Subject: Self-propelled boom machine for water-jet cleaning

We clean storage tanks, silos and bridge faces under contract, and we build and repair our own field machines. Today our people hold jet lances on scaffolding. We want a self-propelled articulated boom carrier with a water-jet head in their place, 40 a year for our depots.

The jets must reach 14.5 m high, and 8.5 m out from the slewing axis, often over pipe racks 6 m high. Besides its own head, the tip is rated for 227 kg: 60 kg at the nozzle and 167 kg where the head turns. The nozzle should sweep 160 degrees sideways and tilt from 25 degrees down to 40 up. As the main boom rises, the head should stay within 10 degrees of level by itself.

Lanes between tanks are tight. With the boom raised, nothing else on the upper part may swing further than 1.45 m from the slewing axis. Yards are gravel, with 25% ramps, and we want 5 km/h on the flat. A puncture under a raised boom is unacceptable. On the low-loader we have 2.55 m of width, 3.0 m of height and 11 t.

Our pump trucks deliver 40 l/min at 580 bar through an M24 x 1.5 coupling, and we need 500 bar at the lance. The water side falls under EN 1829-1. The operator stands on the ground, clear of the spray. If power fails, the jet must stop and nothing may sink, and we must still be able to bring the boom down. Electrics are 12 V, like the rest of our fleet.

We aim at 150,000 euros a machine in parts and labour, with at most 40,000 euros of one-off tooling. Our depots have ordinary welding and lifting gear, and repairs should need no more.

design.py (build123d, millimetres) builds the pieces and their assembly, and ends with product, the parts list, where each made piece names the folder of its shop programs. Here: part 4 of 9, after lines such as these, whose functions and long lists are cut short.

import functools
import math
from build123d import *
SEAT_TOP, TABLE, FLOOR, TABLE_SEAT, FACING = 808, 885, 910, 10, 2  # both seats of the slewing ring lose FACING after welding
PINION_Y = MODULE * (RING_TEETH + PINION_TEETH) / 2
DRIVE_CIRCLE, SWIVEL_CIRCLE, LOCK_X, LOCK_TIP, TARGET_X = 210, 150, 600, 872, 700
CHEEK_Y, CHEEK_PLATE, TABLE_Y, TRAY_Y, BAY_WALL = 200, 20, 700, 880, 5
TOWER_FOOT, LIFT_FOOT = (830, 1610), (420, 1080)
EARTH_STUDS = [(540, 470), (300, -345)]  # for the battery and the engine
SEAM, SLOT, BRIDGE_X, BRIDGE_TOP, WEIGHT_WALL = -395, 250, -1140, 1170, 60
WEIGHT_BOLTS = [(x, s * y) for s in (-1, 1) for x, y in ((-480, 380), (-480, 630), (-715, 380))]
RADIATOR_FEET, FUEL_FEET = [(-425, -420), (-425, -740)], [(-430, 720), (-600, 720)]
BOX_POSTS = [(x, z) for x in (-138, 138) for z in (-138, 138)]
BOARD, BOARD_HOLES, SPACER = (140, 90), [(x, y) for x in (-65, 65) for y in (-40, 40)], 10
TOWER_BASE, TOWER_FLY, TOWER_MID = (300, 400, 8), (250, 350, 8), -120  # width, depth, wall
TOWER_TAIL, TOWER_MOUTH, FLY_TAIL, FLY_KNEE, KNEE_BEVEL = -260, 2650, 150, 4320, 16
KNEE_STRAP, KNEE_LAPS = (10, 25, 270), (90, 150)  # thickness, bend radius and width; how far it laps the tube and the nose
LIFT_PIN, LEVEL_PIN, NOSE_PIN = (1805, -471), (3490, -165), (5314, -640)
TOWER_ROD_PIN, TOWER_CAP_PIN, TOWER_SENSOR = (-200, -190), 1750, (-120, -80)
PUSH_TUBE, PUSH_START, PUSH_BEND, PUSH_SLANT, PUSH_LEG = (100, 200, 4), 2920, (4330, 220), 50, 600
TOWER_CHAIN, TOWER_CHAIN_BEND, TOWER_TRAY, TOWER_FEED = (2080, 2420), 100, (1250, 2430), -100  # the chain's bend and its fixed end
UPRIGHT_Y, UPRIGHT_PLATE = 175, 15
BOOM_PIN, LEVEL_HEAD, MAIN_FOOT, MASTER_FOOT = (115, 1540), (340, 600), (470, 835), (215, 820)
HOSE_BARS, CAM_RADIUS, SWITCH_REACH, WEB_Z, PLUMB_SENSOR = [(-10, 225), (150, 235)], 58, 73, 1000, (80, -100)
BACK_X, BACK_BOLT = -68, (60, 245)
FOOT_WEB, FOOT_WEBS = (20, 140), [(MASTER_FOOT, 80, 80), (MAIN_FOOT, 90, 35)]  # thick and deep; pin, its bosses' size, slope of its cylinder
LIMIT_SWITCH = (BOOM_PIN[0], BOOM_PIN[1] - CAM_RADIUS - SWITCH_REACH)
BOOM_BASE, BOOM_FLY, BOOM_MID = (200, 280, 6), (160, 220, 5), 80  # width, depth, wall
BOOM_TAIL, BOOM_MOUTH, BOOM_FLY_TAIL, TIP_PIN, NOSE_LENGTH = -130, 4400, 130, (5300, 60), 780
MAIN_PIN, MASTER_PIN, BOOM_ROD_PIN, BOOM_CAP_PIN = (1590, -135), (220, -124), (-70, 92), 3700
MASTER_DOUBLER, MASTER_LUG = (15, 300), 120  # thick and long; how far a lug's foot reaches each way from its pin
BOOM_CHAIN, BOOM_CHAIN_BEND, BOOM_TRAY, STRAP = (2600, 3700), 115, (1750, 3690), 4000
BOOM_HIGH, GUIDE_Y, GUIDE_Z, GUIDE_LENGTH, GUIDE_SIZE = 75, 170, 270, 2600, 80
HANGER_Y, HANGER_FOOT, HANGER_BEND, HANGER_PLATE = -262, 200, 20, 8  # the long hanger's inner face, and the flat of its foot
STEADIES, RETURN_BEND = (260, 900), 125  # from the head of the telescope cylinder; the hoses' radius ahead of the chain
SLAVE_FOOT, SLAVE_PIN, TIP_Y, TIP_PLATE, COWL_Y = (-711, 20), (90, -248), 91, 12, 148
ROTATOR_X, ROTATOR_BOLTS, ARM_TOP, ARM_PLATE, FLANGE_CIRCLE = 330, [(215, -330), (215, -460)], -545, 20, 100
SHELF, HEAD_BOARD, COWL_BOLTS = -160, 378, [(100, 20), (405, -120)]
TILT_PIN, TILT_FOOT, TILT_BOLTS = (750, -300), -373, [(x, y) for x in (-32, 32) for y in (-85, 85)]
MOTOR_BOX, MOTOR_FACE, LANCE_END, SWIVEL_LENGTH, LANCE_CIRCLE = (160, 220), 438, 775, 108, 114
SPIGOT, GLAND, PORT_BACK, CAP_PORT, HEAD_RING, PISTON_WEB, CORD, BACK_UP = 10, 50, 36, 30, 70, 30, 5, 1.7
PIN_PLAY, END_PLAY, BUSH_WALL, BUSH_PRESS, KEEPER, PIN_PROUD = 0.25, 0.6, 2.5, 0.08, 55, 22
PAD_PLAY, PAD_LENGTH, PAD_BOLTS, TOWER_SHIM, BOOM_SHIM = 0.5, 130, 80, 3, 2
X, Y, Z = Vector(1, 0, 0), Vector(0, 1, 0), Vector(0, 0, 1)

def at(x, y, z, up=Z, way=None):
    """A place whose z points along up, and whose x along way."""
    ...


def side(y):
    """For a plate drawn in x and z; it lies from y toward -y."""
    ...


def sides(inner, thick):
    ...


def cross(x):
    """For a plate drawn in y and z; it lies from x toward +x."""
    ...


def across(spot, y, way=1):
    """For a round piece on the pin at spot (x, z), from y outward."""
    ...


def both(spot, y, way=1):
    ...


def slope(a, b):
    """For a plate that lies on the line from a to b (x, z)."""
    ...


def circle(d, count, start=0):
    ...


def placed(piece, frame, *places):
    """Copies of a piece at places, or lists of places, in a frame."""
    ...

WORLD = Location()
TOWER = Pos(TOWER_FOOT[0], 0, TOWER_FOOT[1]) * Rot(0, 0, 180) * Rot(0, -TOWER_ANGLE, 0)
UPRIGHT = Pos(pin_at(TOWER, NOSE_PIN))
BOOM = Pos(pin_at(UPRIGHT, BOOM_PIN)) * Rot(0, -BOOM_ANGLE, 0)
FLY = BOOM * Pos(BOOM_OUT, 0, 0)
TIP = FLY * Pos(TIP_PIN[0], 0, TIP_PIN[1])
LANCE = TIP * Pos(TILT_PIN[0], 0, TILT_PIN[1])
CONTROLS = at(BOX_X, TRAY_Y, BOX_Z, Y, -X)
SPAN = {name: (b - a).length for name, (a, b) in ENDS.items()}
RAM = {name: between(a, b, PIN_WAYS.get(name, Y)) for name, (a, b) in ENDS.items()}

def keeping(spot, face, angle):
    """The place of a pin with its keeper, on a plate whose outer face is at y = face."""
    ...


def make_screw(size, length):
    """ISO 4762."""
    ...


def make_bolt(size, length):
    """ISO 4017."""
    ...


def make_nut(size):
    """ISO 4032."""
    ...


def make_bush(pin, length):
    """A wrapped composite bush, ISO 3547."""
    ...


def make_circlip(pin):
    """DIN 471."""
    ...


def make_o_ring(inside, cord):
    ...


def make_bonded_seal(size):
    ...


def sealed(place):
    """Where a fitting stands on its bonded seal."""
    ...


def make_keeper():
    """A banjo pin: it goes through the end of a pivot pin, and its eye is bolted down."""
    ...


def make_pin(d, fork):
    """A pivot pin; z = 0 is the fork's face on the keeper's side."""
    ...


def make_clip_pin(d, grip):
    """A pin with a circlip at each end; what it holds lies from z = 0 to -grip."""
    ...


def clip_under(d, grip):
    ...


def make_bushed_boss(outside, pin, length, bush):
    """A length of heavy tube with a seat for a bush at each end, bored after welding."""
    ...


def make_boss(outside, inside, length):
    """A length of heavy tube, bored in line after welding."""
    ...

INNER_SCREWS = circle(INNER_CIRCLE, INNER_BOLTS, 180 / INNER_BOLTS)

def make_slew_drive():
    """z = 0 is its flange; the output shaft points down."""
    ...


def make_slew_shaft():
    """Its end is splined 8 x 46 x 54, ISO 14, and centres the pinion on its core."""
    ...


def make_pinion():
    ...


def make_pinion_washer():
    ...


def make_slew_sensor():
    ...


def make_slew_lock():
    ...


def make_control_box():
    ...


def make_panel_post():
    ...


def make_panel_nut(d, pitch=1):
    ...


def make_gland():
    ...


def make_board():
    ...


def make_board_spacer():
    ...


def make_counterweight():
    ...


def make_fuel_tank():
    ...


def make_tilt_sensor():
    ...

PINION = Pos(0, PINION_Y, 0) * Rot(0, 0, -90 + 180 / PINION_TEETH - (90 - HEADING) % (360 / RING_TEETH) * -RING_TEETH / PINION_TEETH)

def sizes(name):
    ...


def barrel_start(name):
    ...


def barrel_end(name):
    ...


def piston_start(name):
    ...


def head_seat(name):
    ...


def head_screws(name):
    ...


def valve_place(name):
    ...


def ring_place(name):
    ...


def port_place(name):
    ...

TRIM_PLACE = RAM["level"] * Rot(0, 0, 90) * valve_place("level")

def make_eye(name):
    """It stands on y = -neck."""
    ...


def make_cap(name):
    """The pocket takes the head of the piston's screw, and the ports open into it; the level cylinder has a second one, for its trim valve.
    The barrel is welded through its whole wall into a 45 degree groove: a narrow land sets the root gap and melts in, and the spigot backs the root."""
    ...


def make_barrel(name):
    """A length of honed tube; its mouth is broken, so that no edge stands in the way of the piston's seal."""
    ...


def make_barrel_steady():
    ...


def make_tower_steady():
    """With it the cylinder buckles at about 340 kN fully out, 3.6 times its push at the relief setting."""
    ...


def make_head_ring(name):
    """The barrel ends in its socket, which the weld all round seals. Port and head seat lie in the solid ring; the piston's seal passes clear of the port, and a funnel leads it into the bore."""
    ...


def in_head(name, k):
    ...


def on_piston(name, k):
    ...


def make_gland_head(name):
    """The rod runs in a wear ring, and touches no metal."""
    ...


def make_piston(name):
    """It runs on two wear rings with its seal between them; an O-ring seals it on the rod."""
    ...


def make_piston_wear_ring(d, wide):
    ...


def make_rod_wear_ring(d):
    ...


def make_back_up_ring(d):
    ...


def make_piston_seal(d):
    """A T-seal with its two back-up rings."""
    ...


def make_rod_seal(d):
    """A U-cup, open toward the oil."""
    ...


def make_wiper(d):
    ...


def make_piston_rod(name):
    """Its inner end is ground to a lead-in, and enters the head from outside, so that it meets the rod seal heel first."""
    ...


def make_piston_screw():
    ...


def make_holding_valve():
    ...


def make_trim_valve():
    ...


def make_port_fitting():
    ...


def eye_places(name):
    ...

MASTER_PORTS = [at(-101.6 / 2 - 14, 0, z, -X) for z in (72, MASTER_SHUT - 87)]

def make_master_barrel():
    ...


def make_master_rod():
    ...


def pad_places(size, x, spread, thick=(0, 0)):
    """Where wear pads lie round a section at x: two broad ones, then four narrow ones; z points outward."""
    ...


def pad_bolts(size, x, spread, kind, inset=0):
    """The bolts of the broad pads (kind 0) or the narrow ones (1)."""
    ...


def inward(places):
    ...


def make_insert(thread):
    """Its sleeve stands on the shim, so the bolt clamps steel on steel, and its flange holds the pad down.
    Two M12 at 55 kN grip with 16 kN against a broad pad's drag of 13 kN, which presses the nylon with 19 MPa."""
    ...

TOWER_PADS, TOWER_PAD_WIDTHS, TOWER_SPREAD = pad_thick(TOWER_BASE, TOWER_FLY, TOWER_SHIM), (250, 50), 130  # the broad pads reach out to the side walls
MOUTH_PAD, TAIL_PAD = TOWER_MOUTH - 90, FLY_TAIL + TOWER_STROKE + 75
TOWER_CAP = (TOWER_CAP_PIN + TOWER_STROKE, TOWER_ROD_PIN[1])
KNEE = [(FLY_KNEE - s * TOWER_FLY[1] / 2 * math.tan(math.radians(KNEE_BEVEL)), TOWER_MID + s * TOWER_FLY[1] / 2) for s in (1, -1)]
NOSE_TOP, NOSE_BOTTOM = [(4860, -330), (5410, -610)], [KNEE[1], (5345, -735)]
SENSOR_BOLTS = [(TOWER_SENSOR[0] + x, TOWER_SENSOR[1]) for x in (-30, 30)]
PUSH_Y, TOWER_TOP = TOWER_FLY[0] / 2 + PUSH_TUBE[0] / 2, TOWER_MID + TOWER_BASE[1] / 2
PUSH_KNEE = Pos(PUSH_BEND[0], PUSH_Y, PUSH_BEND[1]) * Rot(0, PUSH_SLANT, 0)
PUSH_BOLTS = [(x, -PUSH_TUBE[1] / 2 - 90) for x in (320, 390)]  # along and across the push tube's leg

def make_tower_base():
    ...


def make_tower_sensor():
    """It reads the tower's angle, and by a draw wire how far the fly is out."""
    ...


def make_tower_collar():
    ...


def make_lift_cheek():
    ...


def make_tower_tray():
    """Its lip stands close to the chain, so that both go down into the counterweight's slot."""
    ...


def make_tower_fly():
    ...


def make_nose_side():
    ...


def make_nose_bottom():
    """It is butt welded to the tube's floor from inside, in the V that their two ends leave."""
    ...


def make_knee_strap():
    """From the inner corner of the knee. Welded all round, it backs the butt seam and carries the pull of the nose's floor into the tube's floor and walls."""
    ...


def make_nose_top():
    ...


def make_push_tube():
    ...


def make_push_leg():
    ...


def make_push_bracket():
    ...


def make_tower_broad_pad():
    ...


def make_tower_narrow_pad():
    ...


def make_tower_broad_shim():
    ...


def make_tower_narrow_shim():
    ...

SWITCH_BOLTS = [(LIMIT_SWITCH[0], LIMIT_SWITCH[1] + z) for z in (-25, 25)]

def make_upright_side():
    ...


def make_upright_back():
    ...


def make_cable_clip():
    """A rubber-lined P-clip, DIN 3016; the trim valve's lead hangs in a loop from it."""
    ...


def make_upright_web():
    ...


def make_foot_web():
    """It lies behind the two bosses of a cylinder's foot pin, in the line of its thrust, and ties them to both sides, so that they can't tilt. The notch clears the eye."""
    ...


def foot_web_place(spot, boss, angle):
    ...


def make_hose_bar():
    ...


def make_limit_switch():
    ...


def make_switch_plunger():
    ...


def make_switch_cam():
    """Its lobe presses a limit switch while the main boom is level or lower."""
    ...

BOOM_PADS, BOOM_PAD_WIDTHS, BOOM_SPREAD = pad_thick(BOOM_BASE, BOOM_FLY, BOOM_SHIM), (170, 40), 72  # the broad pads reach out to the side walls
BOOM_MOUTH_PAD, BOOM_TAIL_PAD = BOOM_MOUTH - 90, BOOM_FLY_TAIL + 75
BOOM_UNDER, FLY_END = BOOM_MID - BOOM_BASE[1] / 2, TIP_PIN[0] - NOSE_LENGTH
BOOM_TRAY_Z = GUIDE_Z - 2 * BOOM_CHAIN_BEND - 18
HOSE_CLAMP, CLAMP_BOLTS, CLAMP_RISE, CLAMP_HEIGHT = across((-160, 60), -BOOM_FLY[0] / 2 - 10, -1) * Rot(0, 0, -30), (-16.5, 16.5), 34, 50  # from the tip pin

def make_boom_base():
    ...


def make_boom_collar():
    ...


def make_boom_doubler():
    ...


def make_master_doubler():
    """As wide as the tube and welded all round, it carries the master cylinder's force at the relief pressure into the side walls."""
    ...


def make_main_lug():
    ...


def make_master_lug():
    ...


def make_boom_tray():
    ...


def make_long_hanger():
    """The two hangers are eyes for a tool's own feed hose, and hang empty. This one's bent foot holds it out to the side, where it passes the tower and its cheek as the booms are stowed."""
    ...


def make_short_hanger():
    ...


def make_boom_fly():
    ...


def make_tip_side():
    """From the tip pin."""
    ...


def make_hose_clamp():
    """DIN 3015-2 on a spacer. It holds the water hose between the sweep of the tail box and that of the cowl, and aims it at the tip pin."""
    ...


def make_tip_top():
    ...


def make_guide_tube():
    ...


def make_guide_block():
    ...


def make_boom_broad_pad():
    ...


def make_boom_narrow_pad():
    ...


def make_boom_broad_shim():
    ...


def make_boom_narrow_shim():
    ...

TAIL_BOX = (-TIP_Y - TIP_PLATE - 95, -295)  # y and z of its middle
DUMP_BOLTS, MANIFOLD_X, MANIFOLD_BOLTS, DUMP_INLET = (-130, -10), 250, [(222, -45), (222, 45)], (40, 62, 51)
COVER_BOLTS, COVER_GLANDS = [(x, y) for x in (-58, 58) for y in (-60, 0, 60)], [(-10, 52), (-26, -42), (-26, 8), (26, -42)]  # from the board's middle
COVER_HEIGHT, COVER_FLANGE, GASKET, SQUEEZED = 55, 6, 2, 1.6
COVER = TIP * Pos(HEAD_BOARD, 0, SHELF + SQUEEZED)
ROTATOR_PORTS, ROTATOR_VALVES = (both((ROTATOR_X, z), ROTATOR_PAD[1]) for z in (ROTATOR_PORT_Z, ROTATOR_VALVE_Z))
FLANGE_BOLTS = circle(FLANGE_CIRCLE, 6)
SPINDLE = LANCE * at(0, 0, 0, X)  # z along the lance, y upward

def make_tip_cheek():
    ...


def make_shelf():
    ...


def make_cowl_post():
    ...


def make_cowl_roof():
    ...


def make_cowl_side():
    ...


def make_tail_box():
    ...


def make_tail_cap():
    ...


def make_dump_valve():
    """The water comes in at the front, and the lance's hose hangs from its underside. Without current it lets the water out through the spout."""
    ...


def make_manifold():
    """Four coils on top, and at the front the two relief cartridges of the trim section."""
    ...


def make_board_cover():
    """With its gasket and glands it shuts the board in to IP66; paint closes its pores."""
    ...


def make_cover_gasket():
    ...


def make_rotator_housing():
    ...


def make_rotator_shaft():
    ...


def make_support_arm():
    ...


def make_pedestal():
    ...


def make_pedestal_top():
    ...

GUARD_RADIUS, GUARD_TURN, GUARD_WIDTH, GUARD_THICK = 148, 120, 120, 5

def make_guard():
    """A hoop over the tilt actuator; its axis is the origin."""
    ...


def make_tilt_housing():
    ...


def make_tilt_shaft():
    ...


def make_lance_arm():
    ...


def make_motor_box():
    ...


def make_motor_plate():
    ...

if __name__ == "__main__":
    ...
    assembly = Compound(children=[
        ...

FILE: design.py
        *placed(make_panel_post(), CONTROLS, [Pos(x, z, 0) for x, z in BOX_POSTS]),  # Panel post
        CONTROLS * at(0, 0, 0, Y, Z) * make_control_box(),  # Control box-1
        WORLD * make_counterweight(),  # Counterweight-1
        *placed(make_bolt(20, 55), WORLD, [at(x, y, TABLE, -Z) for x, y in WEIGHT_BOLTS]),  # Bolt M20x55
        WORLD * make_fuel_tank(),  # Fuel tank-1

        *placed(make_bolt(10, 30), WORLD, [Pos(x, y, FLOOR + WEIGHT_WALL + 8) for x, y in FUEL_FEET]),  # Bolt M10x30
        Pos(0, PINION_Y, FLOOR) * make_slew_drive(),  # Slew drive-1
        PINION * Pos(0, 0, FLOOR) * make_slew_shaft(),  # Slew shaft-1
        *placed(make_screw(12, 40), WORLD, [Pos(x, y + PINION_Y, FLOOR + 20) for x, y in circle(DRIVE_CIRCLE, 6)]),  # Screw M12x40
        PINION * Pos(0, 0, SEAT_TOP) * make_pinion(),  # Pinion-1
        PINION * Pos(0, 0, SEAT_TOP - 6) * make_pinion_washer(),  # Pinion washer-1
        PINION * at(0, 0, SEAT_TOP - 6, -Z) * make_bolt(12, 35),  # Bolt M12x35-1
        *placed(make_screw(16, 70), WORLD, [Pos(x, y, FLOOR) for x, y in INNER_SCREWS]),  # Screw M16x70
        *placed(make_screw(10, 35), WORLD, [Pos(x, y, FLOOR) for x, y in circle(SWIVEL_CIRCLE, 3)]),  # Screw M10x35
        Pos(LOCK_X, 0, FLOOR) * make_slew_lock(),  # Slew lock-1
        Pos(TARGET_X, 0, FLOOR) * make_slew_sensor(),  # Slew sensor-1
        *placed(make_bolt(10, 16), WORLD, [Pos(x, y, FLOOR) for x, y in EARTH_STUDS]),  # Bolt M10x16
        RAM["tower lift"] * Pos(0, 0, barrel_start("tower lift")) * make_barrel("tower lift"),  # Tower lift barrel-1
        RAM["tower lift"] * Pos(0, 0, 75) * make_cap("tower lift"),  # Tower lift cap-1
        RAM["tower lift"] * eye_places("tower lift")[0] * make_eye("tower lift"),  # Tower lift eye-1
        RAM["tower lift"] * ring_place("tower lift") * make_head_ring("tower lift"),  # Tower lift head ring-1
        RAM["tower lift"] * eye_places("tower lift")[0] * make_bush(60, 80),  # Bush 60x80-1
        RAM["tower lift"] * Pos(0, 0, piston_start("tower lift") + PISTON_WEB) * make_piston_rod("tower lift"),  # Tower lift rod-1
        RAM["tower lift"] * eye_places("tower lift")[1] * make_eye("tower lift"),  # Tower lift eye-2
        RAM["tower lift"] * eye_places("tower lift")[1] * make_bush(60, 80),  # Bush 60x80-2
        RAM["tower lift"] * Pos(0, 0, barrel_end("tower lift") - GLAND) * make_gland_head("tower lift"),  # Tower lift head-1
        in_head("tower lift", 3) * Pos(0, 0, 0.65 * CORD) * make_o_ring(161.1, CORD),  # O-ring 161.1x5-1
        in_head("tower lift", 3) * make_back_up_ring(head_seat("tower lift")),  # Back-up ring 169.1-1
        in_head("tower lift", 0) * make_rod_wear_ring(sizes("tower lift")["rod"]),  # Rod wear ring 63.5-1
        in_head("tower lift", 1) * make_rod_seal(sizes("tower lift")["rod"]),  # Rod seal 63.5-1
        in_head("tower lift", 2) * make_wiper(sizes("tower lift")["rod"]),  # Wiper 63.5-1
        RAM["tower lift"] * Pos(0, 0, piston_start("tower lift")) * make_piston("tower lift"),  # Tower lift piston-1
        on_piston("tower lift", 1) * make_piston_seal(sizes("tower lift")["bore"]),  # Piston seal 165.1-1
        *placed(make_piston_wear_ring(sizes("tower lift")["bore"], sizes("tower lift")["wear"]), WORLD, on_piston("tower lift", 0), on_piston("tower lift", 2)),  # Piston wear ring 165.1
        RAM["tower lift"] * Pos(0, 0, piston_start("tower lift") + PISTON_WEB + 8 + 0.65 * CORD) * make_o_ring(61.5, CORD),  # O-ring 61.5x5-1
        RAM["tower lift"] * at(0, 0, piston_start("tower lift"), -Z) * make_piston_screw(),  # Piston screw-1
        *placed(make_screw(16, 55), RAM["tower lift"], [Pos(x, y, barrel_end("tower lift") + 30) for x, y in head_screws("tower lift")]),  # Screw M16x55
        RAM["tower lift"] * valve_place("tower lift") * make_bonded_seal(20),  # Bonded seal M20-1
        RAM["tower lift"] * sealed(valve_place("tower lift")) * make_holding_valve(),  # Holding valve-1
        RAM["tower lift"] * port_place("tower lift") * make_bonded_seal(20),  # Bonded seal M20-2
        RAM["tower lift"] * sealed(port_place("tower lift")) * make_holding_valve(),  # Holding valve-2
        keeping(LIFT_FOOT, -66, -30) * make_pin(60, 132),  # Pin 60x132-1
        keeping(LIFT_FOOT, -66, -30) * make_keeper(),  # Keeper-2
        keeping(LIFT_FOOT, -66, -30) * Pos(KEEPER, 0, 10) * make_bolt(10, 20),  # Bolt M10x20-2
        TOWER * Pos(0, 0, TOWER_MID) * make_tower_fly(),  # Tower fly-1
        *placed(make_boss(100, 60, 84), TOWER, both(LEVEL_PIN, 41)),  # Boss 100x60x84
        *placed(make_boss(70, 40, 99), TOWER, both(TOWER_CAP, 26)),  # Boss 70x40x99
        *placed(make_nose_side(), TOWER, sides(TOWER_FLY[0] / 2 - 10, 10)),  # Nose side
        TOWER * slope(*NOSE_BOTTOM) * make_nose_bottom(),  # Nose bottom-1
        TOWER * across(KNEE[1], KNEE_STRAP[2] / 2, -1) * make_knee_strap(),  # Knee strap-1
        TOWER * slope(*NOSE_TOP) * Pos(0, 0, -13) * make_nose_top(),  # Nose top-1
        TOWER * across(NOSE_PIN, -174) * make_bushed_boss(100, 60, 348, 60),  # Boss 100x65x348-1
        TOWER * PUSH_KNEE * make_push_leg(),  # Push leg-1
        TOWER * Pos(0, PUSH_Y, PUSH_BEND[1]) * make_push_tube(),  # Push tube-1
        TOWER * PUSH_KNEE * side(10 - PUSH_TUBE[0] / 2) * make_push_bracket(),  # Push bracket-1
        *placed(make_bolt(12, 20), TOWER * PUSH_KNEE, [across(spot, 10 - PUSH_TUBE[0] / 2) for spot in PUSH_BOLTS]),  # Bolt M12x20
        *placed(make_bush(60, 60), TOWER, both(NOSE_PIN, 174, -1)),  # Bush 60x60
        *placed(make_tower_broad_pad(), TOWER * Pos(0, 0, TOWER_MID), [p * Pos(0, 0, TOWER_SHIM + TOWER_PADS[0] / 2) for p in pad_places(TOWER_FLY, TAIL_PAD, TOWER_SPREAD)[0]]),  # Tower broad pad
        *placed(make_tower_broad_shim(), TOWER * Pos(0, 0, TOWER_MID), pad_places(TOWER_FLY, TAIL_PAD, TOWER_SPREAD)[0]),  # Tower broad shim
        *placed(make_tower_narrow_pad(), TOWER * Pos(0, 0, TOWER_MID), [p * Pos(0, 0, TOWER_SHIM + TOWER_PADS[1] / 2) for p in pad_places(TOWER_FLY, TAIL_PAD, TOWER_SPREAD)[1]]),  # Tower narrow pad
        *placed(make_tower_narrow_shim(), TOWER * Pos(0, 0, TOWER_MID), pad_places(TOWER_FLY, TAIL_PAD, TOWER_SPREAD)[1]),  # Tower narrow shim
        *placed(make_insert(12), TOWER * Pos(0, 0, TOWER_MID), pad_bolts(TOWER_FLY, TAIL_PAD, TOWER_SPREAD, 0, -TOWER_SHIM)),  # Broad insert
        *placed(make_bolt(12, 20), TOWER * Pos(0, 0, TOWER_MID), inward(pad_bolts(TOWER_FLY, TAIL_PAD, TOWER_SPREAD, 0, TOWER_FLY[2]))),  # Bolt M12x20
        *placed(make_insert(8), TOWER * Pos(0, 0, TOWER_MID), pad_bolts(TOWER_FLY, TAIL_PAD, TOWER_SPREAD, 1, -TOWER_SHIM)),  # Insert
        *placed(make_bolt(8, 20), TOWER * Pos(0, 0, TOWER_MID), inward(pad_bolts(TOWER_FLY, TAIL_PAD, TOWER_SPREAD, 1, TOWER_FLY[2]))),  # Bolt M8x20
        RAM["tower telescope"] * Pos(0, 0, barrel_start("tower telescope")) * make_barrel("tower telescope"),  # Tower telescope barrel-1
        RAM["tower telescope"] * Pos(0, 0, barrel_end("tower telescope") - STEADIES[0]) * make_tower_steady(),  # Tower steady-1
        RAM["tower telescope"] * Pos(0, 0, 45) * make_cap("tower telescope"),  # Telescope cap-1
        RAM["tower telescope"] * eye_places("tower telescope")[0] * make_eye("tower telescope"),  # Telescope eye-1
        RAM["tower telescope"] * ring_place("tower telescope") * make_head_ring("tower telescope"),  # Telescope head ring-1
        RAM["tower telescope"] * eye_places("tower telescope")[0] * make_bush(40, 50),  # Bush 40x50-1
        RAM["tower telescope"] * Pos(0, 0, piston_start("tower telescope") + PISTON_WEB) * make_piston_rod("tower telescope"),  # Tower telescope rod-1
        RAM["tower telescope"] * eye_places("tower telescope")[1] * make_eye("tower telescope"),  # Telescope eye-2
        RAM["tower telescope"] * eye_places("tower telescope")[1] * make_bush(40, 50),  # Bush 40x50-2
        RAM["tower telescope"] * Pos(0, 0, barrel_end("tower telescope") - GLAND) * make_gland_head("tower telescope"),  # Telescope head-1
        in_head("tower telescope", 3) * Pos(0, 0, 0.65 * CORD) * make_o_ring(72.2, CORD),  # O-ring 72.2x5-1
        in_head("tower telescope", 3) * make_back_up_ring(head_seat("tower telescope")),  # Back-up ring 80.2-1
        in_head("tower telescope", 0) * make_rod_wear_ring(sizes("tower telescope")["rod"]),  # Rod wear ring 50.8-1
        in_head("tower telescope", 1) * make_rod_seal(sizes("tower telescope")["rod"]),  # Rod seal 50.8-1
        in_head("tower telescope", 2) * make_wiper(sizes("tower telescope")["rod"]),  # Wiper 50.8-1
        RAM["tower telescope"] * Pos(0, 0, piston_start("tower telescope")) * make_piston("tower telescope"),  # Telescope piston-1
        on_piston("tower telescope", 1) * make_piston_seal(sizes("tower telescope")["bore"]),  # Piston seal 76.2-1
        *placed(make_piston_wear_ring(sizes("tower telescope")["bore"], sizes("tower telescope")["wear"]), WORLD, on_piston("tower telescope", 0), on_piston("tower telescope", 2)),  # Piston wear ring 76.2
        RAM["tower telescope"] * Pos(0, 0, piston_start("tower telescope") + PISTON_WEB + 8 + 0.65 * CORD) * make_o_ring(48.8, CORD),  # O-ring 48.8x5-1
        RAM["tower telescope"] * at(0, 0, piston_start("tower telescope"), -Z) * make_screw(16, 60),  # Screw M16x60-1
        *placed(make_screw(8, 35), RAM["tower telescope"], [Pos(x, y, barrel_end("tower telescope") + 22) for x, y in head_screws("tower telescope")]),  # Screw M8x35
        RAM["tower telescope"] * valve_place("tower telescope") * make_bonded_seal(20),  # Bonded seal M20-3
        RAM["tower telescope"] * sealed(valve_place("tower telescope")) * make_holding_valve(),  # Holding valve-3
        RAM["tower telescope"] * port_place("tower telescope") * make_bonded_seal(20),  # Bonded seal M20-4
        RAM["tower telescope"] * sealed(port_place("tower telescope")) * make_holding_valve(),  # Holding valve-4
        TOWER * across(TOWER_CAP, 125) * make_clip_pin(40, 250),  # Grooved pin 40x250-1
        *placed(make_circlip(40), TOWER, across(TOWER_CAP, 125) * Pos(0, 0, END_PLAY), across(TOWER_CAP, 125) * clip_under(40, 250)),  # Circlip 40
        TOWER * Pos(0, 0, TOWER_MID) * make_tower_base(),  # Tower base-1
        TOWER * across((0, 0), -199) * make_bushed_boss(100, 60, 398, 60),  # Boss 100x65x398-1
        *placed(make_boss(70, 40, 124), TOWER, both(TOWER_ROD_PIN, 26)),  # Boss 70x40x124
        TOWER * Pos(0, 0, TOWER_MID) * cross(TOWER_MOUTH - 20) * make_tower_collar(),  # Tower collar-1
        *placed(make_lift_cheek(), TOWER, sides(TOWER_BASE[0] / 2, 15)),  # Lift cheek
        *placed(make_boss(100, 60, 109), TOWER, both(LIFT_PIN, 41)),  # Boss 100x60x109
        TOWER * at(TOWER_TRAY[0], PUSH_Y, TOWER_TOP, X) * make_tower_tray(),  # Tower tray-1
        *placed(make_bush(60, 60), TOWER, both((0, 0), 199, -1)),  # Bush 60x60
        TOWER * across(TOWER_ROD_PIN, 150) * make_clip_pin(40, 300),  # Grooved pin 40x300-1
        *placed(make_circlip(40), TOWER, across(TOWER_ROD_PIN, 150) * Pos(0, 0, END_PLAY), across(TOWER_ROD_PIN, 150) * clip_under(40, 300)),  # Circlip 40
        TOWER * across(TOWER_SENSOR, TOWER_BASE[0] / 2 - TOWER_BASE[2], -1) * make_tower_sensor(),  # Tower sensor-1
        *placed(make_bolt(8, 20), TOWER, [across(spot, TOWER_BASE[0] / 2) for spot in SENSOR_BOLTS]),  # Bolt M8x20
        *placed(make_tower_broad_pad(), TOWER * Pos(0, 0, TOWER_MID), inward([p * Pos(0, 0, -TOWER_BASE[2] - TOWER_SHIM - TOWER_PADS[0] / 2) for p in pad_places(TOWER_BASE, MOUTH_PAD, TOWER_SPREAD)[0]])),  # Tower broad pad
        *placed(make_tower_broad_shim(), TOWER * Pos(0, 0, TOWER_MID), [p * Pos(0, 0, -TOWER_BASE[2] - TOWER_SHIM) for p in pad_places(TOWER_BASE, MOUTH_PAD, TOWER_SPREAD)[0]]),  # Tower broad shim
        *placed(make_tower_narrow_pad(), TOWER * Pos(0, 0, TOWER_MID), inward([p * Pos(0, 0, -TOWER_BASE[2] - TOWER_SHIM - TOWER_PADS[1] / 2) for p in pad_places(TOWER_BASE, MOUTH_PAD, TOWER_SPREAD)[1]])),  # Tower narrow pad
        *placed(make_tower_narrow_shim(), TOWER * Pos(0, 0, TOWER_MID), [p * Pos(0, 0, -TOWER_BASE[2] - TOWER_SHIM) for p in pad_places(TOWER_BASE, MOUTH_PAD, TOWER_SPREAD)[1]]),  # Tower narrow shim
        *placed(make_insert(12), TOWER * Pos(0, 0, TOWER_MID), inward(pad_bolts(TOWER_BASE, MOUTH_PAD, TOWER_SPREAD, 0, TOWER_BASE[2] + TOWER_SHIM))),  # Broad insert
        *placed(make_bolt(12, 20), TOWER * Pos(0, 0, TOWER_MID), pad_bolts(TOWER_BASE, MOUTH_PAD, TOWER_SPREAD, 0)),  # Bolt M12x20
        *placed(make_insert(8), TOWER * Pos(0, 0, TOWER_MID), inward(pad_bolts(TOWER_BASE, MOUTH_PAD, TOWER_SPREAD, 1, TOWER_BASE[2] + TOWER_SHIM))),  # Insert
        *placed(make_bolt(8, 20), TOWER * Pos(0, 0, TOWER_MID), pad_bolts(TOWER_BASE, MOUTH_PAD, TOWER_SPREAD, 1)),  # Bolt M8x20
        keeping(TOWER_FOOT, -CHEEK_Y - CHEEK_PLATE, 0) * make_pin(60, 440),  # Pin 60x440-1
        keeping(TOWER_FOOT, -CHEEK_Y - CHEEK_PLATE, 0) * make_keeper(),  # Keeper-3
        keeping(TOWER_FOOT, -CHEEK_Y - CHEEK_PLATE, 0) * Pos(KEEPER, 0, 10) * make_bolt(10, 20),  # Bolt M10x20-3
        TOWER * keeping(LIFT_PIN, 165, 90) * make_pin(60, 330),  # Pin 60x330-1
        TOWER * keeping(LIFT_PIN, 165, 90) * make_keeper(),  # Keeper-4
        TOWER * keeping(LIFT_PIN, 165, 90) * Pos(KEEPER, 0, 10) * make_bolt(10, 20),  # Bolt M10x20-4
        RAM["level"] * Pos(0, 0, barrel_start("level")) * make_barrel("level"),  # Level barrel-1
        RAM["level"] * Pos(0, 0, 75) * make_cap("level"),  # Level cap-1
        RAM["level"] * eye_places("level")[0] * make_eye("level"),  # Level eye-1
        RAM["level"] * ring_place("level") * make_head_ring("level"),  # Level head ring-1
        RAM["level"] * eye_places("level")[0] * make_bush(60, 80),  # Bush 60x80-3
        RAM["level"] * Pos(0, 0, piston_start("level") + PISTON_WEB) * make_piston_rod("level"),  # Level rod-1
        RAM["level"] * eye_places("level")[1] * make_eye("level"),  # Level eye-2
        RAM["level"] * eye_places("level")[1] * make_bush(60, 80),  # Bush 60x80-4
        RAM["level"] * Pos(0, 0, barrel_end("level") - GLAND) * make_gland_head("level"),  # Level head-1
        in_head("level", 3) * Pos(0, 0, 0.65 * CORD) * make_o_ring(148.4, CORD),  # O-ring 148.4x5-1
        in_head("level", 3) * make_back_up_ring(head_seat("level")),  # Back-up ring 156.4-1
        in_head("level", 0) * make_rod_wear_ring(sizes("level")["rod"]),  # Rod wear ring 76.2-1
        in_head("level", 1) * make_rod_seal(sizes("level")["rod"]),  # Rod seal 76.2-1
        in_head("level", 2) * make_wiper(sizes("level")["rod"]),  # Wiper 76.2-1
        RAM["level"] * Pos(0, 0, piston_start("level")) * make_piston("level"),  # Level piston-1
        on_piston("level", 1) * make_piston_seal(sizes("level")["bore"]),  # Piston seal 152.4-1
        *placed(make_piston_wear_ring(sizes("level")["bore"], sizes("level")["wear"]), WORLD, on_piston("level", 0), on_piston("level", 2)),  # Piston wear ring 152.4
        RAM["level"] * Pos(0, 0, piston_start("level") + PISTON_WEB + 8 + 0.65 * CORD) * make_o_ring(74.2, CORD),  # O-ring 74.2x5-1
        RAM["level"] * at(0, 0, piston_start("level"), -Z) * make_piston_screw(),  # Piston screw-2
        *placed(make_screw(12, 50), RAM["level"], [Pos(x, y, barrel_end("level") + 30) for x, y in head_screws("level")]),  # Screw M12x50
        RAM["level"] * valve_place("level") * make_bonded_seal(20),  # Bonded seal M20-5
        RAM["level"] * sealed(valve_place("level")) * make_holding_valve(),  # Holding valve-5
        TRIM_PLACE * make_bonded_seal(20),  # Bonded seal M20-6
        sealed(TRIM_PLACE) * make_trim_valve(),  # Trim valve-1
        RAM["level"] * port_place("level") * make_bonded_seal(14),  # Bonded seal-2
        RAM["level"] * sealed(port_place("level")) * make_port_fitting(),  # Port fitting-1
        TOWER * across(LEVEL_PIN, 125) * make_clip_pin(60, 250),  # Grooved pin 60x250-1
        *placed(make_circlip(60), TOWER, across(LEVEL_PIN, 125) * Pos(0, 0, END_PLAY), across(LEVEL_PIN, 125) * clip_under(60, 250)),  # Circlip 60
        UPRIGHT * sides(UPRIGHT_Y, UPRIGHT_PLATE)[0] * make_upright_side(),  # Upright side-1
        UPRIGHT * both(LEVEL_HEAD, 41)[1] * make_boss(100, 60, 134),  # Boss 100x60x134-1
        UPRIGHT * both(MAIN_FOOT, 31)[1] * make_boss(90, 50, 144),  # Boss 90x50x144-1
        UPRIGHT * both(MASTER_FOOT, 21)[1] * make_boss(80, 30, 154),  # Boss 80x30x154-1
        UPRIGHT * cross(BACK_X) * make_upright_back(),  # Upright back-1
        UPRIGHT * Pos(0, 0, WEB_Z) * make_upright_web(),  # Upright web-1
        UPRIGHT * sides(UPRIGHT_Y, UPRIGHT_PLATE)[1] * make_upright_side(),  # Upright side-2
        UPRIGHT * both(LEVEL_HEAD, 41)[0] * make_boss(100, 60, 134),  # Boss 100x60x134-2
        UPRIGHT * both(MAIN_FOOT, 31)[0] * make_boss(90, 50, 144),  # Boss 90x50x144-2
        UPRIGHT * both(MASTER_FOOT, 21)[0] * make_boss(80, 30, 154),  # Boss 80x30x154-2
        *placed(make_foot_web(), UPRIGHT, [foot_web_place(*web) for web in FOOT_WEBS]),  # Foot web
        UPRIGHT * keeping((0, 0), -UPRIGHT_Y - UPRIGHT_PLATE, 90) * make_pin(60, 380),  # Pin 60x380-1
        UPRIGHT * keeping((0, 0), -UPRIGHT_Y - UPRIGHT_PLATE, 90) * make_keeper(),  # Keeper-5
        UPRIGHT * keeping((0, 0), -UPRIGHT_Y - UPRIGHT_PLATE, 90) * Pos(KEEPER, 0, 10) * make_bolt(10, 20),  # Bolt M10x20-5
        UPRIGHT * keeping(LEVEL_HEAD, -UPRIGHT_Y - UPRIGHT_PLATE, 180) * make_pin(60, 380),  # Pin 60x380-2
        UPRIGHT * keeping(LEVEL_HEAD, -UPRIGHT_Y - UPRIGHT_PLATE, 180) * make_keeper(),  # Keeper-6
        UPRIGHT * keeping(LEVEL_HEAD, -UPRIGHT_Y - UPRIGHT_PLATE, 180) * Pos(KEEPER, 0, 10) * make_bolt(10, 20),  # Bolt M10x20-6
        *placed(make_hose_bar(), UPRIGHT, [across(spot, 0.2 - UPRIGHT_Y) for spot in HOSE_BARS]),  # Hose bar
        *placed(make_bolt(10, 30), UPRIGHT, [p for spot in HOSE_BARS for p in both(spot, UPRIGHT_Y + UPRIGHT_PLATE)]),  # Bolt M10x30
        UPRIGHT * at(BACK_X, *BACK_BOLT, -X) * make_bolt(10, 25),  # Bolt M10x25-1
        UPRIGHT * at(BACK_X + 10, *BACK_BOLT, X) * make_cable_clip(),  # Cable clip-1
        UPRIGHT * at(BACK_X + 12, *BACK_BOLT, X) * make_nut(10),  # Nut M10-1
        UPRIGHT * at(LIMIT_SWITCH[0], -UPRIGHT_Y, LIMIT_SWITCH[1], Y, -X) * make_limit_switch(),  # Limit switch-1
        UPRIGHT * at(LIMIT_SWITCH[0], -UPRIGHT_Y, LIMIT_SWITCH[1], Y, -X) * make_switch_plunger(),  # Switch plunger-1
        UPRIGHT * at(LIMIT_SWITCH[0], UPRIGHT_Y, LIMIT_SWITCH[1], -Y) * make_limit_switch(),  # Limit switch-2
        UPRIGHT * at(LIMIT_SWITCH[0], UPRIGHT_Y, LIMIT_SWITCH[1], -Y) * make_switch_plunger(),  # Switch plunger-2
        *placed(make_screw(5, 30), UPRIGHT, [p for spot in SWITCH_BOLTS for p in both(spot, UPRIGHT_Y - 20, -1)]),  # Screw M5x30
        UPRIGHT * Pos(*PLUMB_SENSOR, WEB_Z + 10) * Rot(0, 0, 90) * make_tilt_sensor(),  # Upright sensor-1
        *placed(make_screw(6, 12), UPRIGHT * Pos(*PLUMB_SENSOR, WEB_Z + 10), [Pos(0, y, 4) for y in (-40, 40)]),  # Screw M6x12
        RAM["main lift"] * Pos(0, 0, barrel_start("main lift")) * make_barrel("main lift"),  # Main lift barrel-1
        RAM["main lift"] * Pos(0, 0, 55) * make_cap("main lift"),  # Main lift cap-1
        RAM["main lift"] * eye_places("main lift")[0] * make_eye("main lift"),  # Main lift eye-1
        RAM["main lift"] * ring_place("main lift") * make_head_ring("main lift"),  # Main lift head ring-1
        RAM["main lift"] * eye_places("main lift")[0] * make_bush(50, 60),  # Bush 50x60-1
        RAM["main lift"] * Pos(0, 0, piston_start("main lift") + PISTON_WEB) * make_piston_rod("main lift"),  # Main lift rod-1
        RAM["main lift"] * eye_places("main lift")[1] * make_eye("main lift"),  # Main lift eye-2
        RAM["main lift"] * eye_places("main lift")[1] * make_bush(50, 60),  # Bush 50x60-2
        RAM["main lift"] * Pos(0, 0, barrel_end("main lift") - GLAND) * make_gland_head("main lift"),  # Main lift head-1
        in_head("main lift", 3) * Pos(0, 0, 0.65 * CORD) * make_o_ring(97.6, CORD),  # O-ring 97.6x5-1
        in_head("main lift", 3) * make_back_up_ring(head_seat("main lift")),  # Back-up ring 105.6-1
        in_head("main lift", 0) * make_rod_wear_ring(sizes("main lift")["rod"]),  # Rod wear ring 63.5-2
        in_head("main lift", 1) * make_rod_seal(sizes("main lift")["rod"]),  # Rod seal 63.5-2
        in_head("main lift", 2) * make_wiper(sizes("main lift")["rod"]),  # Wiper 63.5-2
        RAM["main lift"] * Pos(0, 0, piston_start("main lift")) * make_piston("main lift"),  # Main lift piston-1
        on_piston("main lift", 1) * make_piston_seal(sizes("main lift")["bore"]),  # Piston seal 101.6-1
        *placed(make_piston_wear_ring(sizes("main lift")["bore"], sizes("main lift")["wear"]), WORLD, on_piston("main lift", 0), on_piston("main lift", 2)),  # Piston wear ring 101.6
        RAM["main lift"] * Pos(0, 0, piston_start("main lift") + PISTON_WEB + 8 + 0.65 * CORD) * make_o_ring(61.5, CORD),  # O-ring 61.5x5-2
        RAM["main lift"] * at(0, 0, piston_start("main lift"), -Z) * make_screw(20, 60),  # Screw M20x60-1
        *placed(make_screw(12, 45), RAM["main lift"], [Pos(x, y, barrel_end("main lift") + 25) for x, y in head_screws("main lift")]),  # Screw M12x45
        RAM["main lift"] * valve_place("main lift") * make_bonded_seal(20),  # Bonded seal M20-7
        RAM["main lift"] * sealed(valve_place("main lift")) * make_holding_valve(),  # Holding valve-6
        RAM["main lift"] * port_place("main lift") * make_bonded_seal(14),  # Bonded seal-3
        RAM["main lift"] * sealed(port_place("main lift")) * make_port_fitting(),  # Port fitting-2
        UPRIGHT * keeping(MAIN_FOOT, -UPRIGHT_Y - UPRIGHT_PLATE, 135) * make_pin(50, 380),  # Pin 50x380-1
        UPRIGHT * keeping(MAIN_FOOT, -UPRIGHT_Y - UPRIGHT_PLATE, 135) * make_keeper(),  # Keeper-7
        UPRIGHT * keeping(MAIN_FOOT, -UPRIGHT_Y - UPRIGHT_PLATE, 135) * Pos(KEEPER, 0, 10) * make_bolt(10, 20),  # Bolt M10x20-7
        RAM["master"] * make_master_barrel(),  # Master barrel-1
        RAM["master"] * Pos(0, 0, SPAN["master"]) * make_master_rod(),  # Master rod-1
        UPRIGHT * keeping(MASTER_FOOT, -UPRIGHT_Y - UPRIGHT_PLATE, 180) * make_pin(30, 380),  # Pin 30x380-1
        UPRIGHT * keeping(MASTER_FOOT, -UPRIGHT_Y - UPRIGHT_PLATE, 180) * make_keeper(),  # Keeper-8
        UPRIGHT * keeping(MASTER_FOOT, -UPRIGHT_Y - UPRIGHT_PLATE, 180) * Pos(KEEPER, 0, 10) * make_bolt(10, 20),  # Bolt M10x20-8
        FLY * Pos(0, 0, BOOM_MID) * make_boom_fly(),  # Boom fly-1
        *placed(make_boss(60, 40, 54), FLY, both((BOOM_CAP_PIN, BOOM_ROD_PIN[1]), 26)),  # Boss 60x40x54
        *placed(make_tip_side(), TIP, sides(BOOM_FLY[0] / 2, 10)),  # Tip side
        *placed(make_boss(56, 30, 59), TIP, both(SLAVE_FOOT, 21)),  # Boss 56x30x59
        TIP * Pos(0, 0, 124) * make_tip_top(),  # Tip top-1
        TIP * across((0, 0), -90) * make_bushed_boss(70, 40, 180, 50),  # Boss 70x45x180-1
        FLY * side(GUIDE_Y - GUIDE_SIZE / 2) * make_guide_block(),  # Guide block-1
        FLY * Pos(0, GUIDE_Y, GUIDE_Z) * make_guide_tube(),  # Guide tube-1
        *placed(make_bush(40, 50), TIP, both((0, 0), 90, -1)),  # Bush 40x50
        *placed(make_boom_broad_pad(), FLY * Pos(0, 0, BOOM_MID), [p * Pos(0, 0, BOOM_SHIM + BOOM_PADS[0] / 2) for p in pad_places(BOOM_FLY, BOOM_TAIL_PAD, BOOM_SPREAD)[0]]),  # Boom broad pad
        *placed(make_boom_broad_shim(), FLY * Pos(0, 0, BOOM_MID), pad_places(BOOM_FLY, BOOM_TAIL_PAD, BOOM_SPREAD)[0]),  # Boom broad shim
        *placed(make_boom_narrow_pad(), FLY * Pos(0, 0, BOOM_MID), [p * Pos(0, 0, BOOM_SHIM + BOOM_PADS[1] / 2) for p in pad_places(BOOM_FLY, BOOM_TAIL_PAD, BOOM_SPREAD)[1]]),  # Boom narrow pad
        *placed(make_boom_narrow_shim(), FLY * Pos(0, 0, BOOM_MID), pad_places(BOOM_FLY, BOOM_TAIL_PAD, BOOM_SPREAD)[1]),  # Boom narrow shim
        *placed(make_insert(12), FLY * Pos(0, 0, BOOM_MID), pad_bolts(BOOM_FLY, BOOM_TAIL_PAD, BOOM_SPREAD, 0, -BOOM_SHIM)),  # Broad insert
        *placed(make_bolt(12, 20), FLY * Pos(0, 0, BOOM_MID), inward(pad_bolts(BOOM_FLY, BOOM_TAIL_PAD, BOOM_SPREAD, 0, BOOM_FLY[2]))),  # Bolt M12x20
        *placed(make_insert(8), FLY * Pos(0, 0, BOOM_MID), pad_bolts(BOOM_FLY, BOOM_TAIL_PAD, BOOM_SPREAD, 1, -BOOM_SHIM)),  # Insert
        *placed(make_bolt(8, 16), FLY * Pos(0, 0, BOOM_MID), inward(pad_bolts(BOOM_FLY, BOOM_TAIL_PAD, BOOM_SPREAD, 1, BOOM_FLY[2]))),  # Bolt M8x16
        RAM["main telescope"] * Pos(0, 0, barrel_start("main telescope")) * make_barrel("main telescope"),  # Main telescope barrel-1
        *placed(make_barrel_steady(), RAM["main telescope"], [Pos(0, 0, barrel_end("main telescope") - back) for back in STEADIES]),  # Barrel steady
        RAM["main telescope"] * Pos(0, 0, 45) * make_cap("tower telescope"),  # Telescope cap-2
        RAM["main telescope"] * eye_places("main telescope")[0] * make_eye("tower telescope"),  # Telescope eye-3
        RAM["main telescope"] * ring_place("main telescope") * make_head_ring("tower telescope"),  # Telescope head ring-2
        RAM["main telescope"] * eye_places("main telescope")[0] * make_bush(40, 50),  # Bush 40x50-5
        RAM["main telescope"] * Pos(0, 0, piston_start("main telescope") + PISTON_WEB) * make_piston_rod("main telescope"),  # Main telescope rod-1
        RAM["main telescope"] * eye_places("main telescope")[1] * make_eye("tower telescope"),  # Telescope eye-4
        RAM["main telescope"] * eye_places("main telescope")[1] * make_bush(40, 50),  # Bush 40x50-6
        RAM["main telescope"] * Pos(0, 0, barrel_end("main telescope") - GLAND) * make_gland_head("tower telescope"),  # Telescope head-2
        in_head("main telescope", 3) * Pos(0, 0, 0.65 * CORD) * make_o_ring(72.2, CORD),  # O-ring 72.2x5-2
        in_head("main telescope", 3) * make_back_up_ring(head_seat("main telescope")),  # Back-up ring 80.2-2
        in_head("main telescope", 0) * make_rod_wear_ring(sizes("main telescope")["rod"]),  # Rod wear ring 50.8-2
        in_head("main telescope", 1) * make_rod_seal(sizes("main telescope")["rod"]),  # Rod seal 50.8-2
        in_head("main telescope", 2) * make_wiper(sizes("main telescope")["rod"]),  # Wiper 50.8-2
        RAM["main telescope"] * Pos(0, 0, piston_start("main telescope")) * make_piston("tower telescope"),  # Telescope piston-2
        on_piston("main telescope", 1) * make_piston_seal(sizes("main telescope")["bore"]),  # Piston seal 76.2-2
        *placed(make_piston_wear_ring(sizes("main telescope")["bore"], sizes("main telescope")["wear"]), WORLD, on_piston("main telescope", 0), on_piston("main telescope", 2)),  # Piston wear ring 76.2
        RAM["main telescope"] * Pos(0, 0, piston_start("main telescope") + PISTON_WEB + 8 + 0.65 * CORD) * make_o_ring(48.8, CORD),  # O-ring 48.8x5-2
        RAM["main telescope"] * at(0, 0, piston_start("main telescope"), -Z) * make_screw(16, 60),  # Screw M16x60-2
        *placed(make_screw(8, 35), RAM["main telescope"], [Pos(x, y, barrel_end("main telescope") + 22) for x, y in head_screws("main telescope")]),  # Screw M8x35
        RAM["main telescope"] * valve_place("main telescope") * make_bonded_seal(20),  # Bonded seal M20-8
        RAM["main telescope"] * sealed(valve_place("main telescope")) * make_holding_valve(),  # Holding valve-7
        RAM["main telescope"] * port_place("main telescope") * make_bonded_seal(20),  # Bonded seal M20-9
        RAM["main telescope"] * sealed(port_place("main telescope")) * make_holding_valve(),  # Holding valve-8
        FLY * across((BOOM_CAP_PIN, BOOM_ROD_PIN[1]), -80, -1) * make_clip_pin(40, 160),  # Grooved pin 40x160-1
        *placed(make_circlip(40), FLY, across((BOOM_CAP_PIN, BOOM_ROD_PIN[1]), -80, -1) * Pos(0, 0, END_PLAY), across((BOOM_CAP_PIN, BOOM_ROD_PIN[1]), -80, -1) * clip_under(40, 160)),  # Circlip 40
        BOOM * Pos(0, 0, BOOM_MID) * make_boom_base(),  # Boom base-1
        BOOM * across((0, 0), -174) * make_bushed_boss(90, 60, 348, 60),  # Boss 90x65x348-1
        *placed(make_switch_cam(), BOOM, sides(UPRIGHT_Y - 15, 10)),  # Switch cam
        *placed(make_boss(70, 40, 74), BOOM, both(BOOM_ROD_PIN, 26)),  # Boss 70x40x74
        BOOM * Pos(0, 0, BOOM_MID) * cross(BOOM_MOUTH - 20) * make_boom_collar(),  # Boom collar-1
        BOOM * Pos(0, 0, BOOM_UNDER - 8) * make_boom_doubler(),  # Boom doubler-1

        *placed(make_main_lug(), BOOM, sides(33, 20)),  # Main lug
        BOOM * Pos(MASTER_PIN[0], 0, BOOM_UNDER - MASTER_DOUBLER[0]) * make_master_doubler(),  # Master doubler-1
        *placed(make_master_lug(), BOOM, sides(21, 15)),  # Master lug
        BOOM * at(BOOM_TRAY[0], GUIDE_Y, BOOM_TRAY_Z - 4, X) * make_boom_tray(),  # Boom tray-1
        BOOM * Pos(3700, 0, BOOM_UNDER - HANGER_BEND - HANGER_PLATE) * side(HANGER_Y) * make_long_hanger(),  # Long hanger-1
        BOOM * Pos(4200, 0, BOOM_UNDER) * side(-70) * make_short_hanger(),  # Short hanger-1
        *placed(make_bush(60, 60), BOOM, both((0, 0), 174, -1)),  # Bush 60x60
        BOOM * across(BOOM_ROD_PIN, -100, -1) * make_clip_pin(40, 200),  # Grooved pin 40x200-1
        *placed(make_circlip(40), BOOM, across(BOOM_ROD_PIN, -100, -1) * Pos(0, 0, END_PLAY), across(BOOM_ROD_PIN, -100, -1) * clip_under(40, 200)),  # Circlip 40
        *placed(make_boom_broad_pad(), BOOM * Pos(0, 0, BOOM_MID), inward([p * Pos(0, 0, -BOOM_BASE[2] - BOOM_SHIM - BOOM_PADS[0] / 2) for p in pad_places(BOOM_BASE, BOOM_MOUTH_PAD, BOOM_SPREAD)[0]])),  # Boom broad pad
        *placed(make_boom_broad_shim(), BOOM * Pos(0, 0, BOOM_MID), [p * Pos(0, 0, -BOOM_BASE[2] - BOOM_SHIM) for p in pad_places(BOOM_BASE, BOOM_MOUTH_PAD, BOOM_SPREAD)[0]]),  # Boom broad shim
        *placed(make_boom_narrow_pad(), BOOM * Pos(0, 0, BOOM_MID), inward([p * Pos(0, 0, -BOOM_BASE[2] - BOOM_SHIM - BOOM_PADS[1] / 2) for p in pad_places(BOOM_BASE, BOOM_MOUTH_PAD, BOOM_SPREAD)[1]])),  # Boom narrow pad
        *placed(make_boom_narrow_shim(), BOOM * Pos(0, 0, BOOM_MID), [p * Pos(0, 0, -BOOM_BASE[2] - BOOM_SHIM) for p in pad_places(BOOM_BASE, BOOM_MOUTH_PAD, BOOM_SPREAD)[1]]),  # Boom narrow shim
        *placed(make_insert(12), BOOM * Pos(0, 0, BOOM_MID), inward(pad_bolts(BOOM_BASE, BOOM_MOUTH_PAD, BOOM_SPREAD, 0, BOOM_BASE[2] + BOOM_SHIM))),  # Broad insert
        *placed(make_bolt(12, 20), BOOM * Pos(0, 0, BOOM_MID), pad_bolts(BOOM_BASE, BOOM_MOUTH_PAD, BOOM_SPREAD, 0)),  # Bolt M12x20
        *placed(make_insert(8), BOOM * Pos(0, 0, BOOM_MID), inward(pad_bolts(BOOM_BASE, BOOM_MOUTH_PAD, BOOM_SPREAD, 1, BOOM_BASE[2] + BOOM_SHIM))),  # Insert
        *placed(make_bolt(8, 16), BOOM * Pos(0, 0, BOOM_MID), pad_bolts(BOOM_BASE, BOOM_MOUTH_PAD, BOOM_SPREAD, 1)),  # Bolt M8x16
        UPRIGHT * keeping(BOOM_PIN, -UPRIGHT_Y - UPRIGHT_PLATE, -90) * make_pin(60, 380),  # Pin 60x380-3
        UPRIGHT * keeping(BOOM_PIN, -UPRIGHT_Y - UPRIGHT_PLATE, -90) * make_keeper(),  # Keeper-9
        UPRIGHT * keeping(BOOM_PIN, -UPRIGHT_Y - UPRIGHT_PLATE, -90) * Pos(KEEPER, 0, 10) * make_bolt(10, 20),  # Bolt M10x20-9
        BOOM * keeping(MAIN_PIN, -53, 0) * make_pin(50, 106),  # Pin 50x106-1
        BOOM * keeping(MAIN_PIN, -53, 0) * make_keeper(),  # Keeper-10
        BOOM * keeping(MAIN_PIN, -53, 0) * Pos(KEEPER, 0, 10) * make_bolt(10, 20),  # Bolt M10x20-10
        BOOM * keeping(MASTER_PIN, -36, 0) * make_pin(30, 72),  # Pin 30x72-1
        BOOM * keeping(MASTER_PIN, -36, 0) * make_keeper(),  # Keeper-11
        BOOM * keeping(MASTER_PIN, -36, 0) * Pos(KEEPER, 0, 10) * make_bolt(10, 20),  # Bolt M10x20-11
        RAM["slave"] * make_master_barrel(),  # Master barrel-2
        RAM["slave"] * Pos(0, 0, SPAN["slave"]) * make_master_rod(),  # Master rod-2
        *placed(make_bonded_seal(20), RAM["slave"], MASTER_PORTS),  # Bonded seal M20
        *placed(make_holding_valve(), RAM["slave"], [sealed(port) for port in MASTER_PORTS]),  # Holding valve
        TIP * keeping(SLAVE_FOOT, -90, 180) * make_pin(30, 180),  # Pin 30x180-1
        TIP * keeping(SLAVE_FOOT, -90, 180) * make_keeper(),  # Keeper-12
        TIP * keeping(SLAVE_FOOT, -90, 180) * Pos(KEEPER, 0, 10) * make_bolt(10, 20),  # Bolt M10x20-12
        TIP * HOSE_CLAMP * make_hose_clamp(),  # Hose clamp-1
        *placed(make_bolt(10, 60), TIP * HOSE_CLAMP, [Pos(0, y, CLAMP_HEIGHT) for y in CLAMP_BOLTS]),  # Bolt M10x60
        TIP * sides(TIP_Y, TIP_PLATE)[0] * make_tip_cheek(),  # Tip cheek-1
        TIP * both(SLAVE_PIN, 21)[1] * make_boss(56, 30, 70),  # Boss 56x30x70-1
        TIP * Pos(0, 0, SHELF - 10) * make_shelf(),  # Shelf-1
        TIP * sides(TIP_Y, TIP_PLATE)[1] * make_tip_cheek(),  # Tip cheek-2
        TIP * both(SLAVE_PIN, 21)[0] * make_boss(56, 30, 70),  # Boss 56x30x70-2
        *placed(make_cowl_post(), TIP, [p for spot in COWL_BOLTS for p in both(spot, TIP_Y + TIP_PLATE)]),  # Cowl post
        TIP * Pos(0, *TAIL_BOX) * make_tail_box(),  # Tail box-1
        TIP * Pos(0, *TAIL_BOX) * cross(-524) * make_tail_cap(),  # Tail cap-1
        TIP * keeping((0, 0), TIP_Y + TIP_PLATE, -90) * make_pin(40, 206),  # Pin 40x206-1
        TIP * keeping((0, 0), TIP_Y + TIP_PLATE, -90) * make_keeper(),  # Keeper-13
        TIP * keeping((0, 0), TIP_Y + TIP_PLATE, -90) * Pos(KEEPER, 0, 10) * make_bolt(10, 20),  # Bolt M10x20-13
        TIP * keeping(SLAVE_PIN, TIP_Y + TIP_PLATE, 90) * make_pin(30, 206),  # Pin 30x206-1
        TIP * keeping(SLAVE_PIN, TIP_Y + TIP_PLATE, 90) * make_keeper(),  # Keeper-14
        TIP * keeping(SLAVE_PIN, TIP_Y + TIP_PLATE, 90) * Pos(KEEPER, 0, 10) * make_bolt(10, 20),  # Bolt M10x20-14
        TIP * Pos(0, TAIL_BOX[0], TAIL_BOX[1] - 91) * make_dump_valve(),  # Dump valve-1
        *placed(make_bolt(8, 20), TIP, [at(x, TAIL_BOX[0], TAIL_BOX[1] - 95, -Z) for x in DUMP_BOLTS]),  # Bolt M8x20
        TIP * make_rotator_housing(),  # Rotator housing-1
        TIP * Pos(ROTATOR_X, 0, ARM_TOP) * make_rotator_shaft(),  # Rotator shaft-1
        *placed(make_bolt(16, 40), TIP, [p for spot in ROTATOR_BOLTS for p in both(spot, TIP_Y + TIP_PLATE)]),  # Bolt M16x40
        *placed(make_bonded_seal(14), TIP, ROTATOR_PORTS),  # Bonded seal
        *placed(make_port_fitting(), TIP, [sealed(port) for port in ROTATOR_PORTS]),  # Port fitting
        TIP * Pos(MANIFOLD_X, 0, SHELF) * make_manifold(),  # Manifold-1
        *placed(make_screw(8, 25), TIP, [at(x, y, SHELF - 10, -Z) for x, y in MANIFOLD_BOLTS]),  # Screw M8x25
        *placed(make_board_spacer(), TIP, [p * Pos(x, y, 0) for p in [Pos(HEAD_BOARD, 0, SHELF) * Rot(0, 0, 90)] for x, y in BOARD_HOLES]),  # Board spacer
        *placed(make_board(), TIP, [p * Pos(0, 0, SPACER) for p in [Pos(HEAD_BOARD, 0, SHELF) * Rot(0, 0, 90)]]),  # Driver board
        *placed(make_screw(3, 6), TIP, [p * Pos(x, y, SPACER + 1.6) for p in [Pos(HEAD_BOARD, 0, SHELF) * Rot(0, 0, 90)] for x, y in BOARD_HOLES]),  # Screw M3x6
        TIP * Pos(HEAD_BOARD, 0, SHELF) * make_cover_gasket(),  # Cover gasket-1
        COVER * make_board_cover(),  # Board cover-1
        *placed(make_gland(), COVER, [Pos(x, y, COVER_HEIGHT) for x, y in COVER_GLANDS]),  # Gland
        *placed(make_panel_nut(20, 1.5), COVER, [at(x, y, COVER_HEIGHT - 3, -Z) for x, y in COVER_GLANDS]),  # Gland nut
        *placed(make_screw(5, 16), COVER, [Pos(x, y, COVER_FLANGE) for x, y in COVER_BOLTS]),  # Screw M5x16
        TIP * side(COWL_Y) * make_cowl_roof(),  # Cowl roof-1
        *placed(make_cowl_side(), TIP, sides(COWL_Y, 2)),  # Cowl side
        *placed(make_bolt(8, 16), TIP, [p for spot in COWL_BOLTS for p in both(spot, COWL_Y + 2)]),  # Bolt M8x16
        TIP * Pos(0, 0, ARM_TOP - ARM_PLATE) * make_support_arm(),  # Support arm-1
        TIP * Pos(TILT_PIN[0], 0, 0) * Rot(0, -90, 0) * make_pedestal(),  # Pedestal-1
        TIP * Pos(TILT_PIN[0], 0, TILT_FOOT - 12) * make_pedestal_top(),  # Pedestal top-1
        LANCE * side(GUARD_WIDTH / 2) * make_guard(),  # Guard-1
        *placed(make_screw(10, 35), TIP, [at(ROTATOR_X + x, y, ARM_TOP - ARM_PLATE, -Z) for x, y in FLANGE_BOLTS]),  # Screw M10x35
        LANCE * make_tilt_housing(),  # Tilt housing-1
        LANCE * side(MOTOR_BOX[1] / 2) * make_tilt_shaft(),  # Tilt shaft-1
        *placed(make_screw(10, 25), TIP, [at(TILT_PIN[0] + x, y, TILT_FOOT - 12, -Z) for x, y in TILT_BOLTS]),  # Screw M10x25
        LANCE * make_motor_box(),  # Motor box-1
        SPINDLE * Pos(0, 0, MOTOR_FACE) * make_motor_plate(),  # Motor plate-1
        LANCE * side(MOTOR_BOX[1] / 2 + 12) * make_lance_arm(),  # Lance arm-1
